**Background**
Toolrooms and small job shops turn round, square and octagonal stock on manual lathes with 200 mm class chucks. They lose time centring square bar with four separate adjustments. We need a hand-operated four-jaw self-centring lathe chuck that centres all three shapes as it grips them.

**Goals**
- Grip bar from 5 to 80 mm across, and rings in bores from 60 to 180 mm, with the same jaws. Larger solid work gets a second jaw set, which is outside this project.
- Pass 50 mm bar through the centre.
- Give at least 30 kN total grip at standstill from one turner: two hands, 400 N each, at the ends of a 400 mm key bar. The grip must hold after the key is removed.
- Need no more than 25 key turns between 5 and 80 mm.
- Run a ground test bar true within 0.08 mm total reading.
- Run at up to 2,200 rpm.

**Constraints**
- Series size: 200 mm body diameter.
- Spindle: camlock D1-4 to ISO 702-2. Taper 63.513 mm at the face, 7°7'30" a side; three 15.875 mm studs on an 82.55 mm circle. Each spindle cam pulls with up to 10 kN.
- Key: 11 mm square, with a spring that throws it out by 16 mm.
- One fitter lifts the chuck onto the spindle: 20 kg at most.
- Chuck face no more than 105 mm from the spindle face, to spare the spindle bearings.
- Body and jaws stay within a 290 mm swing over the gripping range, to clear the guard.
- No part of the key drive stands proud of the rim.
- Coolant, chips and iron dust are always present. Lubrication once a shift, without dismantling.
- 3,000 a year. Factory cost target 300 euros, without key and second jaw set.

---

**1. What the turner's hands must deliver**

Two hands give 2 × 400 N × 0.2 m = 160 N m at the key. I design for 37 kN total, or 9.25 kN a jaw, to leave a margin over 30 kN. Speed uses some of it: with 80 mm bar at 2,200 rpm, each 0.5 kg jaw pulls outward with 0.5 × 0.079 × 230² = 2.1 kN. About 28.5 kN then remains.

At 90 mm, with friction of 0.15, the work can pass on 37 kN × 0.15 × 45 mm = 250 N m before it slips. Body, plate and spindle joint must carry that.

**2. One spiral for four jaws**

Four radial screws linked by a ring gear would also move the jaws together. They need four screws, four nuts and careful timing, and the play of each train shows as runout. A single scroll has one centre and fewer pieces, which serves the cost target.

The spiral has a 9 mm pitch and 3.75 turns, from 43 to 76.75 mm radius. Its lead angle runs from about 2° inside to 1.1° outside. Friction of 0.1 already corresponds to 5.7°, so the grip stays without a catch.

Each jaw's teeth lie 2.25 mm further out than those of the jaw before, because the spiral advances a quarter pitch between slots.

**3. Key turns against grip**

The jaws move 37.5 mm between 5 and 80 mm bar. At 5 to 1 that takes 37.5 / 9 × 5 = 21 key turns. A 7 to 1 gear needs 29 and misses the limit.

At 5 to 1 the scroll receives 800 N m before losses. The spiral takes about 37 kN × 64 mm × (0.15 + 0.02) = 400 N m, which leaves half for the ways, the thrust face and the bearings. A 4 to 1 gear would leave only 240 N m.

The bevel gears have 60 and 12 teeth of module 2.5. A 30° pressure angle and short teeth keep the 12-tooth pinion free of undercut. Two pinions sit opposite each other, between the jaws, so a socket is never more than a quarter turn away and their weights balance.

**4. Mount inside the body, not behind it**

A closed chuck on a separate camlock adapter is the usual alternative. The stud holes are 28 mm deep, so the adapter adds at least 28 mm and about 5 kg. The face would stand near 121 mm and the mass near 22 kg, both over the limits.

I make the back cover itself the camlock plate and let its centre reach into the cavity. The face is then 93 mm from the spindle. The same plate carries a sleeve that stops the scroll from behind, notched 18 mm wide for the pinion shanks.

**5. A large bore and a narrow ring for the works**

The bore is 55 mm and the hub 79.98 mm. Each pinion's inner seat is blind and leaves 1.5 mm of iron to the bore, so the bore can't grow much. The cavity is 162 mm across, which leaves a 19 mm wall for the outer pinion seats.

**6. Jaws that tip**

Grip acts above the face and the spiral pushes below it. With the load at half nose height the lever is 37 mm, so each jaw tips with about 340 N m. Ribs 10 mm high and 5 mm deep on both slot walls carry this.

Grey iron is cheaper, but weak where the ribs bend. The body is therefore ductile iron GJS-600 with induction-hardened ways. A steel body would be stronger, but a cored casting saves machining and serves the cost target.

The jaws are solid. Separate top jaws would add screws and a joint in the load path. Two outward risers give bore ranges of 52 to 136 mm and 118 to 204 mm, which overlap.

**7. Keeping the pinions in, and the rim smooth**

Tooth force at mid-face is 160 N m / 12.8 mm = 12.5 kN. Its outward share is 12.5 × tan 30° × sin 11.3° = 1.4 kN. A screw from behind lays a 6 mm pin across a groove in each pinion and is supported beyond it. The back plate covers its head, so it can't work out.

The key socket is 14 mm deep. The key's 16 mm spring lift throws it clear.

**8. Making 3,000 a year**

- **Body:** sand cast with a core, stress relieved, turned and milled. The slots run right across, so a T-slot cutter can pass. Hub, thrust floor, register and plate seat are finished in one chucking. Balanced.
- **Jaws:** 20MnCr5. One forging serves all four; only the teeth differ. Milled, case hardened, guides ground.
- **Scroll:** 20MnCr5, drop forged, turned, milled and case hardened. The spiral is finished hard, then bore and faces are ground from it. The rim lies 1.5 mm off centre as a counterweight to the coil.
- **Pinions:** 20MnCr5 bar, turned, broached, teeth milled, case hardened, journals ground. Both are the same piece.
- **Back plate:** GJL-300, sand cast. Taper, face and spigot are ground in one holding.
- **Retaining screws and studs:** 42CrMo4 bar, turned, milled, toughened and blackened.
- **Bought:** six M8 × 20 and three M6 × 12 cap screws, and an 8 mm ball oiler in the face that feeds the spiral.

**9. Putting it together**

1. Press the oiler into the body. Grease the pieces and lay the body face down.
2. Lower the scroll over the hub, spiral first.
3. Push in both pinions from outside. Their teeth, 33.9 mm across, pass the 36 mm seats.
4. Fit the retaining screws.
5. Fit the back plate and tighten its screws crosswise. Two M8 threads in the plate jack it off for service.
6. Screw in the studs to their lines and fit the lock screws.
7. Wind in jaws 1, 2, 3 and 4 in turn.
8. Tighten the jaws with the master pinion, the one nearer the oiler: inward to grind the noses, outward to grind risers and seats. Then wash and grease.

**10. Check against the brief**

| Target | Verdict |
|---|---|
| 200 mm body | Met |
| Bar 5 to 80 mm | Met: 4 to 90 mm |
| Round, square and octagonal bar | Met: four noses 90° apart move equally, so they centre a round or two pairs of opposite flats |
| Bores 60 to 180 mm | Met: 52 to 204 mm |
| 50 mm bar through | Met: 55 mm |
| 30 kN grip | To be tested; designed for 37 kN |
| Grip holds without key | Lead angle at most about 2°; to be tested |
| 25 key turns | Met: 21 |
| Runout 0.08 mm | To be tested |
| 2,200 rpm | To be tested |
| D1-4 mount | Met in size. A 10 kN cam pull gives 176 MPa direct stress in the stud's 8.5 mm neck. It acts at least 3.9 mm off the axis, which adds about 650 MPa of bending if nothing props the stud; the propping is to be worked out, then bending to be tested |
| Key and ejector | Met: 11.1 mm socket, 14 mm deep |
| 20 kg | Met: about 17 kg |
| Face within 105 mm | Met: 93 mm |
| 290 mm swing | Met: 250 mm at 80 mm bar, 260 mm at 90 mm |
| Key drive inside the rim | Met: pinion corners reach 99.5 mm radius, 99.9 mm with play |
| Lubrication once a shift | Met at the spiral by the oiler; whether enough oil reaches ways and pinions is to be tested |
| Coolant, chips and iron dust | Not shown: the jaw slots have no seals or wipers. A wear trial in dirty coolant must settle whether they need them |
| 300 euros at 3,000 a year | Not costed; to be priced before release. Cast body and plate, one jaw forging and identical pinions serve it |

**Trade-offs I accept**

- At 80 mm every jaw bears on three teeth. At 90 mm, jaws 3 and 4 bear on two.
- Bevel flank pressure at full torque is estimated at 1,900 MPa, above the endurance value. A hand key makes few such cycles, but the flanks' life at that pressure is to be tested, and module or face width raised if it falls short.
- The hub is unhardened iron, so it depends on grease. Its 0.02 mm play can add up to 0.04 mm runout when the second pinion tightens the work.
**What I don't accept**

Nothing stops the jaws outward. Wound too far, they leave the spiral, number 4 first. A jaw left on its last tooth could be thrown when the spindle starts.

Before release the chuck needs an outward stop that only a deliberate act releases. This need is missed: the model has no such stop.

It must act between 90 and 100 mm across the noses, while jaw 4 still has two teeth in the spiral. The scroll links the jaws, so the first to meet a stop can take the whole 37 kN. That puts about 740 MPa of shear on an 8 mm pin, and a groove for the pin in the jaw's flank would cut into the guides that carry the tipping. Still to be worked out are the stop's place, section and release, and whether one jaw's teeth and the spiral bear that load.

design.py (build123d, millimetres) builds the pieces and their assembly, and ends with product, the parts list, where each made piece names the folder of its shop programs. Its other words: bodies: what moves as one, the first standing still; joins: how the copies of a body hold; joints: a tree, each at 0 in the pose drawn; stops: copies that meet at the end of a range; couples: gears, screws, belts and cables; order: each copy with the way it comes from, and how far; show: about six seconds of the product at work; stands: false if it is held, hung or bolted down; mounted: what a wall, door or bench holds; comes_out: pulls right out; part_of: the larger machine; yearly: how many are made in a year; spec: the ratings, loads, sizes and flows of such a product.

FILE: design.py
"""Four-jaw self-centring scroll chuck, 200 mm, with a D1-4 camlock mount.

Body, jaws and back plate have z along the spindle, with z = 0 in the chuck's face.
Scroll and pinions have their origin at the common apex of their pitch cones.
"""
from math import acos, asin, cos, hypot, pi, radians, sin, sqrt, tan

from build123d import *


# Body
BODY_D, BODY_L, BORE_D = 200, 92, 55
RIM_CHAMFER, BORE_CHAMFER, EDGE = 1.6, 1.5, 0.5
JAWS, SLOT_W, THROAT_W, FOOT_SLOT_W = 4, 25, 15, 26
RIB_TOP, RIB_BOTTOM, SLOT_FLOOR = -5.5, -15.5, -28  # the ways are induction hardened and ground
RELIEF_W, RELIEF_H = 27, 1.5  # the wheel's run-out over each rib
PLAY = 0.04  # running fits, taken off the inner piece
CAVITY_D, CAVITY_FLOOR, HUB_D, HUB_END, HUB_LEAD = 162, -20.4, 80, -61, 1.5
HUB_PLAY = 0.02  # the scroll's bore is ground to suit its hub
SEAM_Z = -56.5  # where the bore is eased toward the joint with the back plate
RECESS_D, PLATE_SEAT = 194, -78  # clears the back plate, which is centred in the cavity's mouth
OILER_D, OILER_L, OILER_R, OILER_ANGLE, OILER_BALL = 8, 9, 55.5, 240, 3.5
OILER_TIGHT, OILER_LEAD, OIL_WAY_D = 0.03, 0.3, 4  # pressed onto the floor of a reamed H7 seat over the spiral

# Jaws; their arcs are centred on the spindle when the noses stand at NOSE_R
NOSE_R, NOSE_W, JAW_W, NECK_W, JAW_CHAMFER = 14, 3.4, SLOT_W - PLAY, 14, 0.6
NOSE_EDGE = sqrt(NOSE_R**2 - (NOSE_W / 2) ** 2)  # where the hollow of the nose meets its bevels
JAW_TOP, JAW_FOOT, JAW_BOTTOM = 29, -20, -25
LEVELS = [(37, JAW_TOP), (55, 17), (71, 16.2), (89, 4), (99, 3.2)]  # radius, height: top, seat, tread, seat, tread
RISERS = [(r, top, foot) for (r, top), (_, foot) in zip(LEVELS[::2], LEVELS[1::2])]
GRIP_GROOVE, GRIP_GROOVE_DOWN = 1.5, 5.5  # a vee with one flat side
UNDERCUT_W, UNDERCUT_DEPTH, UNDERCUT_TILT = 4, 0.8, 55
SERRATIONS, SERRATION_PITCH, SERRATION_DEPTH = 11, 4, 1.2
GRIP_MIN, GRIP_MAX = 4, 90  # rated, across the noses

# Spiral, and the jaws' teeth that run in it; its lead angle of under 2 degrees locks the grip
PITCH, COIL_W, COIL_START, COIL_TURNS, COIL_H = 9, 4.4, 43, 3.75, 5
TEETH, TOOTH_W, FIRST_TOOTH = 8, 4.35, COIL_START - 2.5 * PITCH
TOOTH_ROUND_R, TOOTH_HOLLOW_R = 40, 80  # clear the innermost and the outermost coil
TOOTH_SKEW = PITCH / (2 * pi)  # sets the teeth to the lead angle

MODULE, SCROLL_TEETH, PINION_TEETH, PRESSURE_ANGLE = 2.5, 60, 12, 30
ADDENDUM = {SCROLL_TEETH: 0.85, PINION_TEETH: 0.8}  # in modules
BACKLASH = {SCROLL_TEETH: 0.3, PINION_TEETH: 0.1}  # taken off each tooth
ROOT_CLEARANCE, FACE_W = 0.2, 22  # in modules, in mm
CONE_L = MODULE / 2 * hypot(SCROLL_TEETH, PINION_TEETH)
PINION_Z, PINION_ANGLES, JOURNAL_D = -49, (225, 45), 36  # the first is the master, which tightens the jaws for grinding
SCROLL_D, GEAR_D, SHOULDER_Z, FRONT_PLAY, BACK_PLAY = 158, MODULE * SCROLL_TEETH, 19, 0.05, 0.2
RIM_OFFSET, RIM_OFFSET_ANGLE = 1.5, 344  # the scroll's rim lies off centre as a counterweight to the coil
SCROLL_FRONT = CAVITY_FLOOR - FRONT_PLAY - PINION_Z
SCROLL_BACK, THRUST_D, DISH_Z = 8.5, 94, 14  # thrust land, and the cutter's run-out round it
PILOT_D, PILOT_END, PILOT_FLOOR, SHANK_D, SHANK_END, PINION_END = 15, 29.5, 29, 16, 42, 98
FLARE_AT, FLARE_D = 50, 17  # the shank widens into the teeth's root cone
RUN_OUT_D, COLLAR_AT = 24, 79.5  # the teeth end in a neck; the plain collar behind it bears in the wall and on the retaining screw
GROOVE_AT, GROOVE_W, GROOVE_D = 87.5, 6.5, 22
PINION_GROOVES = [(PILOT_D - 0.6, SHANK_END - 1.5, 1.5), (RUN_OUT_D, GEAR_D / 2, COLLAR_AT - GEAR_D / 2),
                  (GROOVE_D, GROOVE_AT - GROOVE_W / 2, GROOVE_W)]  # wheel's relief, neck, retaining groove
SQUARE, SQUARE_DEPTH, SQUARE_DRILL, SQUARE_DRILL_DEPTH = 11.1, 14, 11.5, 17  # takes an 11 mm square key with an ejector spring

# Retaining screws and plate screws
KEEPER_THREAD, KEEPER_THREAD_L, KEEPER_PIN_D, KEEPER_L = 8, 14, 6, 46
KEEPER_HEAD_D, KEEPER_HEAD_H, KEEPER_SLOT_W, KEEPER_SLOT_H = 11, 6, 1.5, 2.5
KEEPER_NECK_D, KEEPER_HOLE_D, THREAD_RELIEF = 6.2, 6.2, 2
KEEPER_POCKET_D, KEEPER_POCKET = 12, KEEPER_HEAD_H + 0.5  # blind, so that the back plate keeps the screws in
KEEPER_TAP_DEPTH, KEEPER_CORE_DEPTH, KEEPER_HOLE_DEPTH = 15.5, 18, 48
BOLTS, BOLT_D, BOLT_L, BOLT_CIRCLE, BOLT_START = 6, 8, 20, 176, 15
BOLT_CLEAR_D, BOLT_SINK_D, BOLT_SINK, BOLT_TAP_DEPTH, BOLT_CORE_DEPTH = 9, 14, 8.5, 17, 21
JACK_ANGLES = (105, 285)  # threads in which two plate screws push the back plate off
THREAD_PITCH = {6: 1, 8: 1.25, 10: 1}
CORE_D = {6: 5, 8: 6.8, 10: 9}
CAP_HEAD = {6: (10, 5), 8: (13, 6)}  # ISO 4762: head diameter, key

# Back plate and studs: camlock D1-4, ISO 702-2 and DIN 55029
TAPER_D, TAPER_SLOPE, TAPER_DEPTH, MOUNT_D, MOUNT_Z = 63.513, 1 / 8, 16, 120, -93
TAPER_RELIEF_D, TAPER_RELIEF_W = 61, 3
PLATE_D, PLATE_BACK, HUB_GAP, SLEEVE_D, SLEEVE_BORE, NOTCH_W = RECESS_D - 0.5, -92, 0.3, 102, 80.5, 18
SPIGOT_D, SPIGOT_END = CAVITY_D - 0.02, PLATE_SEAT + 7  # ground to suit the body
SPIGOT_RELIEF = (CAVITY_D - 0.6, PLATE_SEAT, 2)  # the wheel's run-out
SLEEVE_END = PINION_Z + SCROLL_BACK - BACK_PLAY
NOTCH_FLOOR = PINION_Z - NOTCH_W / 2
STUDS, STUD_D, STUD_CIRCLE, STUD_START = 3, 15.875, 82.55, 45
STUD_L, STUD_SUNK, STUD_THREAD, STUD_THREAD_L = 37, 7, 10, 17
STUD_NECK_D, STUD_LINE_D, STUD_LINE_W = 8.5, 15.3, 0.5
STUD_SINK_D, STUD_SINK, STUD_TAP_DEPTH, STUD_CORE_DEPTH = 16, 8.5, 26, 28
SCALLOP_R, SCALLOP_AT, SCALLOP_DEPTH, FLUTE_R, FLUTE_DEPTH = 10, STUD_SUNK + 17.5, 4, 6, 2
CAM_ANGLE = 15.6  # from each stud to the spindle's radial cam, which passes 11.1 beside it, and to its lock screw
LOCK_D, LOCK_L = 6, 12
LOCK_SINK_D, LOCK_SINK, LOCK_TAP_DEPTH, LOCK_CORE_DEPTH = 10.5, STUD_SINK, 22.5, 25.5


def polar(r, angle):
    return r * cos(radians(angle)), r * sin(radians(angle))


JAW_ANGLES = [360 / JAWS * i for i in range(JAWS)]
STUD_ANGLES = [STUD_START + 360 / STUDS * i for i in range(STUDS)]
OILER_AT = polar(OILER_R, OILER_ANGLE)
BOLTS_AT = [polar(BOLT_CIRCLE / 2, BOLT_START + 360 / BOLTS * i) for i in range(BOLTS)]
JACKS_AT = [polar(BOLT_CIRCLE / 2, a) for a in JACK_ANGLES]
RIM_AT = polar(RIM_OFFSET, RIM_OFFSET_ANGLE)
FLUTE_AT = polar(STUD_D / 2 - FLUTE_DEPTH + FLUTE_R, -CAM_ANGLE / 2)
STUDS_AT = [polar(STUD_CIRCLE / 2, a) for a in STUD_ANGLES]
LOCKS_AT = [polar(STUD_CIRCLE / 2, a + CAM_ANGLE) for a in STUD_ANGLES]
KEEPERS_AT = [tuple(Vector(GROOVE_AT, (GROOVE_D + GROOVE_W) / 2).rotate(Axis.Z, a))[:2] for a in PINION_ANGLES]
SERRATIONS_AT = [JAW_TOP - SERRATION_PITCH * (i + 1) for i in range(SERRATIONS)]
FROM_BASE = (Align.CENTER, Align.CENTER, Align.MIN)


def turned(profile):
    """A solid of revolution about z, from the (radius, z) corners of its section."""
    with BuildPart() as solid:
        with BuildSketch(Plane.XZ):
            Polygon(*profile, align=None)
        revolve(axis=Axis.Z)
    return solid.part


def groove(d, z, width):
    """The room of a groove that is turned down to d, from z upward."""
    return turned([(d / 2, z), (d, z), (d, z + width), (d / 2, z + width)])


def stepped_hole(*steps):
    """The room of a hole that rises from z = 0, from its (diameter, depth) steps."""
    with BuildPart() as hole:
        for d, depth in steps:
            Cylinder(d / 2, depth, align=FROM_BASE)
    return hole.part


def cone_point(teeth, along, height):
    """(radius, z) on a bevel gear, so far along its pitch cone and so many modules above it."""
    cone, up = asin(MODULE * teeth / 2 / CONE_L), height * MODULE * along / CONE_L
    return along * sin(cone) + up * cos(cone), along * cos(cone) - up * sin(cone)


def gap_section(teeth, along):
    """A tooth gap so far along the pitch cone: its plane, and in it an involute flank, the round root and the other flank."""
    cone, alpha, k = asin(MODULE * teeth / 2 / CONE_L), radians(PRESSURE_ANGLE), along / CONE_L
    pitch_r = CONE_L * tan(cone)
    base_r, tip_r = pitch_r * cos(alpha), pitch_r + ADDENDUM[teeth] * MODULE
    working_r = tip_r - sum(ADDENDUM.values()) * MODULE
    low, points = max(base_r, working_r), []
    for i in range(7):
        r = low + (tip_r + MODULE / 10 - low) * (i / 6) ** 2
        roll = acos(base_r / r)
        half = (pi * MODULE / 2 + BACKLASH[teeth]) / 2 / pitch_r + tan(roll) - roll - tan(alpha) + alpha
        points.append((k * (r * cos(half) - pitch_r), k * r * sin(half)))
    others = [(x, -y) for x, y in points]
    root = (k * (working_r - ROOT_CLEARANCE * MODULE - pitch_r), 0)
    way = Vector(sin(cone), 0, cos(cone))
    return (Plane(way * along, (cos(cone), 0, -sin(cone)), way), Edge.make_spline(points),
            Edge.make_three_point_arc(others[0], root, points[0]), Edge.make_spline(others))


def tooth_gap(teeth):
    with BuildPart() as gap:
        for along in (CONE_L - FACE_W - 1, CONE_L + 2):
            plane, flank, root, other = gap_section(teeth, along)
            with BuildSketch(plane):
                with BuildLine():
                    add([flank, root, other])
                    Polyline(flank @ 1, ((flank @ 1).X + MODULE, 0), other @ 1)
                make_face()
        loft(ruled=True)
    return gap.part


def spiral(angle, offset=0):
    """A point of the coil's middle line, or beside it."""
    return polar(COIL_START + PITCH * angle / 360 + offset, angle)


def tooth_places(number):
    """Each jaw's teeth lie a quarter pitch further out than those of the jaw before."""
    return [FIRST_TOOTH + PITCH * (i + (number - 1) / JAWS) for i in range(TEETH)]


def undercut(r, foot):
    """The slanted floor of the undercut at a riser's foot, and the three points of its arc on that floor."""
    corner = sqrt(r**2 - (SLOT_W / 2) ** 2)
    floor = Plane(Location((corner, 0, foot), (0, UNDERCUT_TILT, 0))).offset(-UNDERCUT_DEPTH)
    reach = SLOT_W / 2 + UNDERCUT_W
    return floor, [((sqrt(r**2 - y**2) - corner) * cos(radians(UNDERCUT_TILT)), y) for y in (-reach, 0, reach)]


def make_body():
    rim, bore, hub, recess = BODY_D / 2, BORE_D / 2, (HUB_D - HUB_PLAY) / 2, RECESS_D / 2
    blank = turned([
        (bore, -BORE_CHAMFER), (bore + BORE_CHAMFER, 0), (rim - RIM_CHAMFER, 0), (rim, -RIM_CHAMFER),
        (rim, EDGE - BODY_L), (rim - EDGE, -BODY_L), (recess + EDGE, -BODY_L), (recess, EDGE - BODY_L), (recess, PLATE_SEAT),
        (CAVITY_D / 2 + EDGE, PLATE_SEAT), (CAVITY_D / 2, PLATE_SEAT + EDGE), (CAVITY_D / 2, CAVITY_FLOOR), (hub, CAVITY_FLOOR),
        (hub, HUB_END + HUB_LEAD), (hub - HUB_LEAD, HUB_END), (bore + BORE_CHAMFER, HUB_END), (bore, SEAM_Z)])
    bolt_hole = stepped_hole((BOLT_D, BOLT_TAP_DEPTH), (CORE_D[BOLT_D], BOLT_CORE_DEPTH))
    keeper_hole = stepped_hole((KEEPER_THREAD, KEEPER_TAP_DEPTH), (CORE_D[KEEPER_THREAD], KEEPER_CORE_DEPTH),
                               (KEEPER_HOLE_D, KEEPER_HOLE_DEPTH))
    with BuildPart() as body:
        add(blank)
        for plane in (Plane.YZ, Plane.XZ):  # jaw slots, with a guide rib on each wall
            with BuildSketch(plane):
                for width, low, high in ((SLOT_W, RIB_TOP, 0), (RELIEF_W, RIB_TOP, RIB_TOP + RELIEF_H),
                                         (THROAT_W, RIB_BOTTOM, RIB_TOP), (FOOT_SLOT_W, SLOT_FLOOR, RIB_BOTTOM)):
                    with Locations((0, (low + high) / 2)):
                        Rectangle(width, high - low)
                with GridLocations(SLOT_W, 0, 2, 1):  # broken edges
                    RegularPolygon(EDGE, 4)
            extrude(amount=BODY_D, both=True, mode=Mode.SUBTRACT)
        for angle in PINION_ANGLES:  # pinion seats in wall and hub
            for d, floor in ((JOURNAL_D, SLEEVE_D / 2), (PILOT_D, PILOT_FLOOR)):
                with BuildSketch(Plane((*polar(floor, angle), PINION_Z), z_dir=polar(1, angle))):
                    Circle(d / 2)
                extrude(amount=rim, mode=Mode.SUBTRACT)
        for hole, places in ((bolt_hole, BOLTS_AT), (keeper_hole, KEEPERS_AT)):
            with Locations(*[(*at, PLATE_SEAT) for at in places]):
                add(hole, mode=Mode.SUBTRACT)
        with Locations(OILER_AT):
            CounterBoreHole(OIL_WAY_D / 2, OILER_D / 2, OILER_L, -SLOT_FLOOR)
            CounterSinkHole(OIL_WAY_D / 2, OILER_D / 2 + OILER_LEAD, OILER_L, 90)
    return body.part


def make_jaw(number):
    shoulder, end = NOSE_EDGE + (JAW_W - NOSE_W) / 2, BODY_D / 2
    with BuildSketch() as plan:
        Polygon((NOSE_EDGE, -NOSE_W / 2), (shoulder, -JAW_W / 2), (end, -JAW_W / 2),
                (end, JAW_W / 2), (shoulder, JAW_W / 2), (NOSE_EDGE, NOSE_W / 2), align=None)
    with BuildPart() as jaw:
        for r, height in LEVELS:
            with BuildPart() as level:
                with BuildSketch(Plane.XY.offset(JAW_FOOT)):
                    add(plan.sketch)
                    Circle(r, mode=Mode.INTERSECT)
                extrude(amount=height - JAW_FOOT)
                chamfer(level.edges().group_by(Axis.Z)[-1], JAW_CHAMFER)
        for r, top, foot in RISERS:
            z = top - GRIP_GROOVE_DOWN
            with BuildSketch(Plane.YZ):
                Polygon((r - GRIP_GROOVE, z), (r + 1, z), (r + 1, z + GRIP_GROOVE + 1), align=None)
            revolve(axis=Axis.Z, mode=Mode.SUBTRACT)
            floor, points = undercut(r, foot)
            with BuildSketch(floor):
                SlotArc(Edge.make_three_point_arc(*points), UNDERCUT_W)
            extrude(amount=top - foot, mode=Mode.SUBTRACT)
        Cylinder(NOSE_R, 2 * JAW_TOP, mode=Mode.SUBTRACT)  # the noses are ground as one bore
        with BuildSketch(Plane.XZ):  # serrations of the nose
            with Locations(*[(NOSE_R, z) for z in SERRATIONS_AT]):
                RegularPolygon(SERRATION_DEPTH, 4)
        extrude(amount=JAW_W, both=True, mode=Mode.SUBTRACT)
        with BuildSketch(Plane.YZ):  # guide grooves
            with Locations((0, (RIB_TOP + RIB_BOTTOM) / 2)):
                Rectangle(FOOT_SLOT_W, RIB_TOP - RIB_BOTTOM + PLAY)
                Rectangle(NECK_W, SLOT_W, mode=Mode.SUBTRACT)
        extrude(amount=end, mode=Mode.SUBTRACT)
        for x in tooth_places(number):  # crescent teeth
            with BuildSketch(Plane.XY.offset(JAW_BOTTOM)):
                add(plan.sketch)
                with Locations((x + TOOTH_W / 2 - TOOTH_ROUND_R, TOOTH_SKEW)):
                    Circle(TOOTH_ROUND_R, mode=Mode.INTERSECT)
                with Locations((x - TOOTH_W / 2 - TOOTH_HOLLOW_R, TOOTH_SKEW)):
                    Circle(TOOTH_HOLLOW_R, mode=Mode.SUBTRACT)
            extrude(amount=JAW_FOOT - JAW_BOTTOM)
    return jaw.part


def scroll_back():
    """The scroll's back from its thrust land outward: dish, toe of the teeth, tip cone, shoulder."""
    toe = cone_point(SCROLL_TEETH, CONE_L - FACE_W, ADDENDUM[SCROLL_TEETH])
    return [(THRUST_D / 2, SCROLL_BACK), (THRUST_D / 2, DISH_Z), (toe[0], DISH_Z), toe,
            (GEAR_D / 2, toe[1] * GEAR_D / 2 / toe[0]), (GEAR_D / 2, SHOULDER_Z)]


def make_scroll():
    bore, floor, sweep_angle = HUB_D / 2, SCROLL_FRONT - COIL_H, round(360 * COIL_TURNS)
    blank = turned([(bore + EDGE, floor), (bore, floor - EDGE), (bore, SCROLL_BACK + EDGE), (bore + EDGE, SCROLL_BACK),
                    *scroll_back(), (CAVITY_D / 2, SHOULDER_Z), (CAVITY_D / 2, floor)])
    gap = tooth_gap(SCROLL_TEETH)
    with BuildPart() as scroll:
        add(blank)
        with Locations(RIM_AT):
            Cylinder(SCROLL_D / 2, SCROLL_FRONT, align=FROM_BASE, mode=Mode.INTERSECT)
        with PolarLocations(0, SCROLL_TEETH):
            add(gap, mode=Mode.SUBTRACT)
        with BuildSketch(Plane.XY.offset(floor)):
            with BuildLine():
                inner = Spline(*[spiral(a, -COIL_W / 2) for a in range(0, sweep_angle + 1, 10)])
                outer = Spline(*[spiral(a, COIL_W / 2) for a in range(0, sweep_angle + 1, 10)])
                SagittaArc(outer @ 0, inner @ 0, COIL_W / 2)
                SagittaArc(inner @ 1, outer @ 1, COIL_W / 2)
            make_face()
        extrude(amount=COIL_H, dir=(0, 0, 1))
    return scroll.part


def pinion_outline(stock=0):
    """The pinion from pilot to head, without its grooves; stock lies on the two journals."""
    pilot, journal, edge = (PILOT_D - PLAY) / 2 + stock, (JOURNAL_D - PLAY) / 2 + stock, EDGE + stock
    toe, heel = (cone_point(PINION_TEETH, along, ADDENDUM[PINION_TEETH]) for along in (CONE_L - FACE_W, CONE_L))
    return [(pilot - edge, PILOT_END), (pilot, PILOT_END + edge), (pilot, SHANK_END - 1), (SHANK_D / 2, SHANK_END),
            (SHANK_D / 2, FLARE_AT), (FLARE_D / 2, toe[1]), toe, heel, (heel[0], COLLAR_AT + edge + heel[0] - journal),
            (journal, COLLAR_AT + edge), (journal, PINION_END - edge), (journal - edge, PINION_END)]


def make_pinion():
    blank = turned([(0, PILOT_END), *pinion_outline(), (0, PINION_END)])
    gap = tooth_gap(PINION_TEETH)
    with BuildPart() as pinion:
        add(blank)
        add([groove(*g) for g in PINION_GROOVES], mode=Mode.SUBTRACT)
        with PolarLocations(0, PINION_TEETH):
            add(gap, mode=Mode.SUBTRACT)
        with Locations((0, 0, PINION_END)):
            Hole(SQUARE_DRILL / 2, SQUARE_DRILL_DEPTH)
        with BuildSketch(Plane.XY.offset(PINION_END)):
            Rectangle(SQUARE, SQUARE)
        extrude(amount=-SQUARE_DEPTH, mode=Mode.SUBTRACT)
    return pinion.part


def taper(z, stock=0):
    """(radius, z) on the spindle socket."""
    return TAPER_D / 2 - TAPER_SLOPE * (z - MOUNT_Z) - stock, z


def make_back_plate():
    rim, spigot, floor = PLATE_D / 2, SPIGOT_D / 2, MOUNT_Z + TAPER_DEPTH
    blank = turned([
        (BORE_D / 2, floor), (TAPER_RELIEF_D / 2, floor), (TAPER_RELIEF_D / 2, floor - TAPER_RELIEF_W),
        taper(floor - TAPER_RELIEF_W), taper(MOUNT_Z + EDGE), (TAPER_D / 2 + EDGE, MOUNT_Z),
        (MOUNT_D / 2, MOUNT_Z), (MOUNT_D / 2 + 1, PLATE_BACK),
        (rim - EDGE, PLATE_BACK), (rim, PLATE_BACK + EDGE), (rim, PLATE_SEAT - 1), (rim - 1, PLATE_SEAT),
        (spigot, PLATE_SEAT), (spigot, SPIGOT_END - 1), (spigot - 1, SPIGOT_END),
        (SLEEVE_D / 2, SPIGOT_END), (SLEEVE_D / 2, SLEEVE_END), (SLEEVE_BORE / 2, SLEEVE_END),
        (SLEEVE_BORE / 2, HUB_END - HUB_GAP), (BORE_D / 2, HUB_END - HUB_GAP)])
    through = PLATE_SEAT - PLATE_BACK
    holes = [
        (STUDS_AT, MOUNT_Z, stepped_hole((STUD_SINK_D, STUD_SINK), (STUD_THREAD, STUD_TAP_DEPTH), (CORE_D[STUD_THREAD], STUD_CORE_DEPTH))),
        (LOCKS_AT, MOUNT_Z, stepped_hole((LOCK_SINK_D, LOCK_SINK), (LOCK_D, LOCK_TAP_DEPTH), (CORE_D[LOCK_D], LOCK_CORE_DEPTH))),
        (BOLTS_AT, PLATE_BACK, stepped_hole((BOLT_SINK_D, BOLT_SINK), (BOLT_CLEAR_D, through))),
        (JACKS_AT, PLATE_BACK, stepped_hole((BOLT_D, through))),
        (KEEPERS_AT, PLATE_SEAT - KEEPER_POCKET, stepped_hole((KEEPER_POCKET_D, KEEPER_POCKET)))]
    with BuildPart() as plate:
        add(blank)
        add(groove(*SPIGOT_RELIEF), mode=Mode.SUBTRACT)
        with BuildSketch(Plane.XY.offset(NOTCH_FLOOR)):  # the thrust sleeve straddles the pinions' shanks
            Rectangle(BODY_D, NOTCH_W, rotation=PINION_ANGLES[0])
        extrude(amount=SLEEVE_END - NOTCH_FLOOR, mode=Mode.SUBTRACT)
        for places, z, hole in holes:
            with Locations(*[(*at, z) for at in places]):
                add(hole, mode=Mode.SUBTRACT)
    return plate.part


def keeper_outline():
    """The retaining screw from its tip to its head, without the thread's relief; the head bears at z = 0."""
    pin, thread, head = KEEPER_PIN_D / 2, KEEPER_THREAD / 2, KEEPER_HEAD_D / 2
    return [(pin - EDGE, KEEPER_L), (pin, KEEPER_L - EDGE), (pin, KEEPER_THREAD_L), (thread, KEEPER_THREAD_L - 1),
            (thread, 0), (head, 0), (head, EDGE - KEEPER_HEAD_H), (head - EDGE, -KEEPER_HEAD_H)]


def make_retaining_screw():
    blank = turned([(0, KEEPER_L), *keeper_outline(), (0, -KEEPER_HEAD_H)])
    with BuildPart() as screw:
        add(blank)
        add(groove(KEEPER_NECK_D, 0, THREAD_RELIEF), mode=Mode.SUBTRACT)
        with Locations((0, 0, -KEEPER_HEAD_H)):
            Box(2 * KEEPER_HEAD_D, KEEPER_SLOT_W, KEEPER_SLOT_H, align=FROM_BASE, mode=Mode.SUBTRACT)
    return screw.part


def stud_outline():
    """The stud from its threaded tip to its free end, without the thread's relief; the shoulder lies at z = 0."""
    thread, shank = STUD_THREAD / 2, STUD_D / 2
    return [(thread - 1, STUD_THREAD_L), (thread, STUD_THREAD_L - 1), (thread, 0), (shank - EDGE, 0),
            (shank, -EDGE), (shank, 1 - STUD_L), (shank - 1, -STUD_L)]


def make_camlock_stud():
    blank = turned([(0, STUD_THREAD_L), *stud_outline(), (0, -STUD_L)])
    with BuildPart() as stud:
        add(blank)
        add(groove(STUD_NECK_D, 0, THREAD_RELIEF), mode=Mode.SUBTRACT)
        add(groove(STUD_LINE_D, -STUD_SUNK, STUD_LINE_W), mode=Mode.SUBTRACT)  # this line is set flush with the plate
        with Locations((STUD_D / 2 - SCALLOP_DEPTH + SCALLOP_R, 0, -SCALLOP_AT)):  # seat of the spindle's cam, parallel to it
            Cylinder(SCALLOP_R, STUD_D, rotation=(90, 0, 0), mode=Mode.SUBTRACT)
        with Locations((*FLUTE_AT, -SCALLOP_AT)):  # takes the lock screw's head, and spares the flank that the cam pulls on
            Cylinder(FLUTE_R, SCALLOP_AT, align=FROM_BASE, mode=Mode.SUBTRACT)
    return stud.part


def make_cap_screw(d, length):
    head_d, key = CAP_HEAD[d]
    with BuildPart() as screw:
        Cylinder(head_d / 2, d, align=FROM_BASE)
        with Locations((0, 0, -length)):
            Cylinder(d / 2, length, align=FROM_BASE)
        ends = screw.edges().group_by(Axis.Z)
        chamfer(ends[0] + ends[-1], EDGE)
        with BuildSketch(Plane.XY.offset(d)):
            RegularPolygon(key / 2, 6, major_radius=False)
        extrude(amount=-0.55 * d, mode=Mode.SUBTRACT)
    return screw.part


def make_oiler():
    shell, ball = (OILER_D + OILER_TIGHT) / 2, OILER_BALL / 2
    blank = turned([(0, -OILER_L), (shell - EDGE, -OILER_L), (shell, 2 - OILER_L), (shell, -EDGE / 2),
                    (shell - EDGE / 2, 0), (ball, 0), (ball - EDGE, -1), (0, -1)])
    with BuildPart() as oiler:
        add(blank)
        with Locations((0, 0, -ball)):
            Sphere(ball)
    return oiler.part


CHUCK = Location((0, 0, BODY_D / 2), (90, 0, 0))
FLIP = Rot(180, 0, 0)

if __name__ == "__main__":
    pinion, keeper, stud = make_pinion(), make_retaining_screw(), make_camlock_stud()
    bolt, lock = make_cap_screw(BOLT_D, BOLT_L), make_cap_screw(LOCK_D, LOCK_L)
    assembly = Compound(children=[
        CHUCK * make_body(),  # Body-1
        CHUCK * Rot(Z=JAW_ANGLES[0]) * make_jaw(1),  # Jaw 1-1
        CHUCK * Rot(Z=JAW_ANGLES[1]) * make_jaw(2),  # Jaw 2-1
        CHUCK * Rot(Z=JAW_ANGLES[2]) * make_jaw(3),  # Jaw 3-1
        CHUCK * Rot(Z=JAW_ANGLES[3]) * make_jaw(4),  # Jaw 4-1
        CHUCK * Pos(Z=PINION_Z) * make_scroll(),  # Scroll-1
        *[CHUCK * Rot(Z=a) * Pos(Z=PINION_Z) * Rot(Y=90) * pinion for a in PINION_ANGLES],  # Pinion
        *[CHUCK * Pos(*at, PLATE_SEAT) * keeper for at in KEEPERS_AT],  # Retaining screw
        CHUCK * make_back_plate(),  # Back plate-1
        *[CHUCK * Pos(*at, PLATE_BACK + BOLT_SINK) * FLIP * bolt for at in BOLTS_AT],  # Plate screw
        *[CHUCK * Pos(*at, MOUNT_Z + STUD_SUNK) * Rot(Z=a + 90 + CAM_ANGLE) * stud for at, a in zip(STUDS_AT, STUD_ANGLES)],  # Camlock stud
        *[CHUCK * Pos(*at, MOUNT_Z + LOCK_SINK) * FLIP * lock for at in LOCKS_AT],  # Lock screw
        CHUCK * Pos(*OILER_AT) * make_oiler(),  # Oiler-1
    ])


def outward(angle, length=1):
    """A direction in the chuck's face, in the product's frame."""
    x, z = polar(length, angle)
    return [x, 0, z]


def threads(male, d, places, low, high):
    return [{"male": male, "d": d, "pitch": THREAD_PITCH[d], "from": [*at, low], "to": [*at, high]} for at in places]


IRON, DUCTILE_IRON = "cast iron GJL-300", "ductile iron GJS-600"
CASE_STEEL, TOUGH_STEEL = "case-hardening steel 20MnCr5", "alloy steel 42CrMo4"
FRONT, REAR, APEX = [0, -1, 0], [0, 1, 0], [0, -PINION_Z, BODY_D / 2]
GEAR_RATIO, JAW_RATE = PINION_TEETH / SCROLL_TEETH, PITCH / 360
# From shut until the coil's end stands 15 degrees past jaw 4, which then pulls out
# The key has no stop there: each further quarter turn of the scroll frees jaw 3, 2 and 1
STROKE = [NOSE_W / 2 - NOSE_EDGE, COIL_START + PITCH * (COIL_TURNS - 0.5) - tooth_places(JAWS)[0] + 15 * JAW_RATE]
KEY_TORQUE, TOTAL_GRIP = 160, 37000  # N m, N
NUMBERED = list(enumerate(JAW_ANGLES, 1))

product = {
    "name": "Four-jaw self-centring lathe chuck, 200 mm, camlock D1-4",
    "yearly": 3000,
    "pieces": {
        "Body": {"folder": "body", "material": DUCTILE_IRON, "finish": "ground steel",
                 "threads": threads(False, KEEPER_THREAD, KEEPERS_AT, PLATE_SEAT, PLATE_SEAT + KEEPER_TAP_DEPTH)},
        **{f"Jaw {n}": {"folder": f"jaw_{n}", "material": CASE_STEEL, "finish": "steel"} for n, _ in NUMBERED},
        "Scroll": {"folder": "scroll", "material": CASE_STEEL, "finish": "steel"},
        "Pinion": {"folder": "pinion", "material": CASE_STEEL, "finish": "steel"},
        "Back plate": {"folder": "back_plate", "material": IRON, "finish": "ground steel",
                       "threads": threads(False, STUD_THREAD, STUDS_AT, MOUNT_Z + STUD_SINK, MOUNT_Z + STUD_TAP_DEPTH)},
        "Retaining screw": {"folder": "retaining_screw", "material": TOUGH_STEEL, "finish": "blackened steel",
                            "threads": threads(True, KEEPER_THREAD, [(0, 0)], THREAD_RELIEF, KEEPER_THREAD_L)},
        "Camlock stud": {"folder": "camlock_stud", "material": TOUGH_STEEL, "finish": "blackened steel",
                         "threads": threads(True, STUD_THREAD, [(0, 0)], THREAD_RELIEF, STUD_THREAD_L)},
        "Plate screw": {"bought": f"ISO4762 M{BOLT_D}x{BOLT_L}", "finish": "blackened steel"},
        "Lock screw": {"bought": f"ISO4762 M{LOCK_D}x{LOCK_L}", "finish": "blackened steel"},
        "Oiler": {"bought": "press-in ball oiler DIN 3410 F, 8 mm", "material": "steel", "finish": "zinc steel",
                  "grams": 2},
    },
    "bodies": {"body": ["Body-1"], "scroll": ["Scroll-1"], "key pinion": ["Pinion-1"], "idle pinion": ["Pinion-2"],
               **{f"jaw {n}": [f"Jaw {n}-1"] for n, _ in NUMBERED}},
    "joins": [["Oiler-1", "Body-1", "press"]],
    "joints": [  # positive opens: the key turns anticlockwise; either pinion takes it, and the other idles
        {"name": "key", "type": "hinge", "on": "body", "moves": "key pinion", "at": APEX, "axis": outward(PINION_ANGLES[0]),
         "range": [s / JAW_RATE / GEAR_RATIO for s in STROKE]},
        {"name": "idler", "type": "hinge", "on": "body", "moves": "idle pinion", "at": APEX, "axis": outward(PINION_ANGLES[1])},
        {"name": "scroll", "type": "hinge", "on": "body", "moves": "scroll", "at": APEX, "axis": REAR},
        *[{"name": f"jaw {n}", "type": "slide", "on": "body", "moves": f"jaw {n}", "at": [0, -RIB_TOP, BODY_D / 2],
           "axis": outward(a), "range": STROKE, "comes_out": True} for n, a in NUMBERED],
    ],
    "stops": [{"joint": f"jaw {n}", "at": STROKE[0], "between": [f"Jaw {n}-1", f"Jaw {n % JAWS + 1}-1"]} for n, _ in NUMBERED],
    "couples": [
        {"follows": "scroll", "drive": "key", "ratio": GEAR_RATIO, "between": ["Scroll-1", "Pinion-1"]},
        {"follows": "idler", "drive": "scroll", "ratio": 1 / GEAR_RATIO, "between": ["Pinion-2", "Scroll-1"]},
        *[{"follows": f"jaw {n}", "drive": "scroll", "ratio": JAW_RATE, "between": [f"Jaw {n}-1", "Scroll-1"]} for n, _ in NUMBERED],
    ],
    "order": [
        {"put": ["Body-1"]},
        {"put": ["Oiler-1"], "from": FRONT, "travel": 15},
        *[{"put": [f"Jaw {n}-1"], "from": outward(a), "travel": 95}
          for n, a in NUMBERED],  # a fitter winds them in with the key, 1 to 4, once the back plate is on
        {"put": ["Scroll-1"], "from": REAR, "travel": 80},
        *[{"put": [f"Pinion-{n}"], "from": outward(a), "travel": 75} for n, a in enumerate(PINION_ANGLES, 1)],
        {"put": ["Retaining screw-1", "Retaining screw-2"], "from": REAR, "travel": 70},
        {"put": ["Back plate-1"], "from": REAR, "travel": 60},
        {"put": [f"Plate screw-{n + 1}" for n in range(BOLTS)], "from": REAR, "travel": 45},
        {"put": [f"Camlock stud-{n + 1}" for n in range(STUDS)], "from": REAR, "travel": 30},
        *[{"put": [f"Lock screw-{n}"],  # its head comes in sideways through the scallop
           "path": [[0, SCALLOP_AT - STUD_SUNK + LOCK_SINK - LOCK_D / 2, 0], outward(a + 90, 10), [0, 30, 0]]}
          for n, a in enumerate(STUD_ANGLES, 1)],
    ],
    "show": [{"move": {"key": -2400}, "seconds": 1.5}, {"move": {"key": 4800}, "seconds": 3}, {"move": {"key": 0}, "seconds": 2}],
    "stands": False,
    "mounted": ["Back plate-1"],  # the spindle's cams draw it on by the three studs
    "part_of": "lathe",
    "spec": {
        "size": [BODY_D, JAW_TOP - MOUNT_Z + STUD_L - STUD_SUNK, BODY_D],
        "grams": 17000,
        "mates": [["Back plate-1", "D1-4 chuck"]],
        "work": [{"drive": "key", "by": "arm", "out": "jaw 1", "travel": (GRIP_MAX - GRIP_MIN) / 2, "newtons": TOTAL_GRIP / JAWS, "rated": 1000 * KEY_TORQUE}],
        "loads": [{"joint": "key", "newton_metres": KEY_TORQUE},
                  *[{"on": f"Jaw {n}-1", "newtons": TOTAL_GRIP / JAWS, "way": outward(a),
                     "at": (CHUCK * Pos(*polar(NOSE_R, a), JAW_TOP / 2)).position} for n, a in NUMBERED]],
    },
}
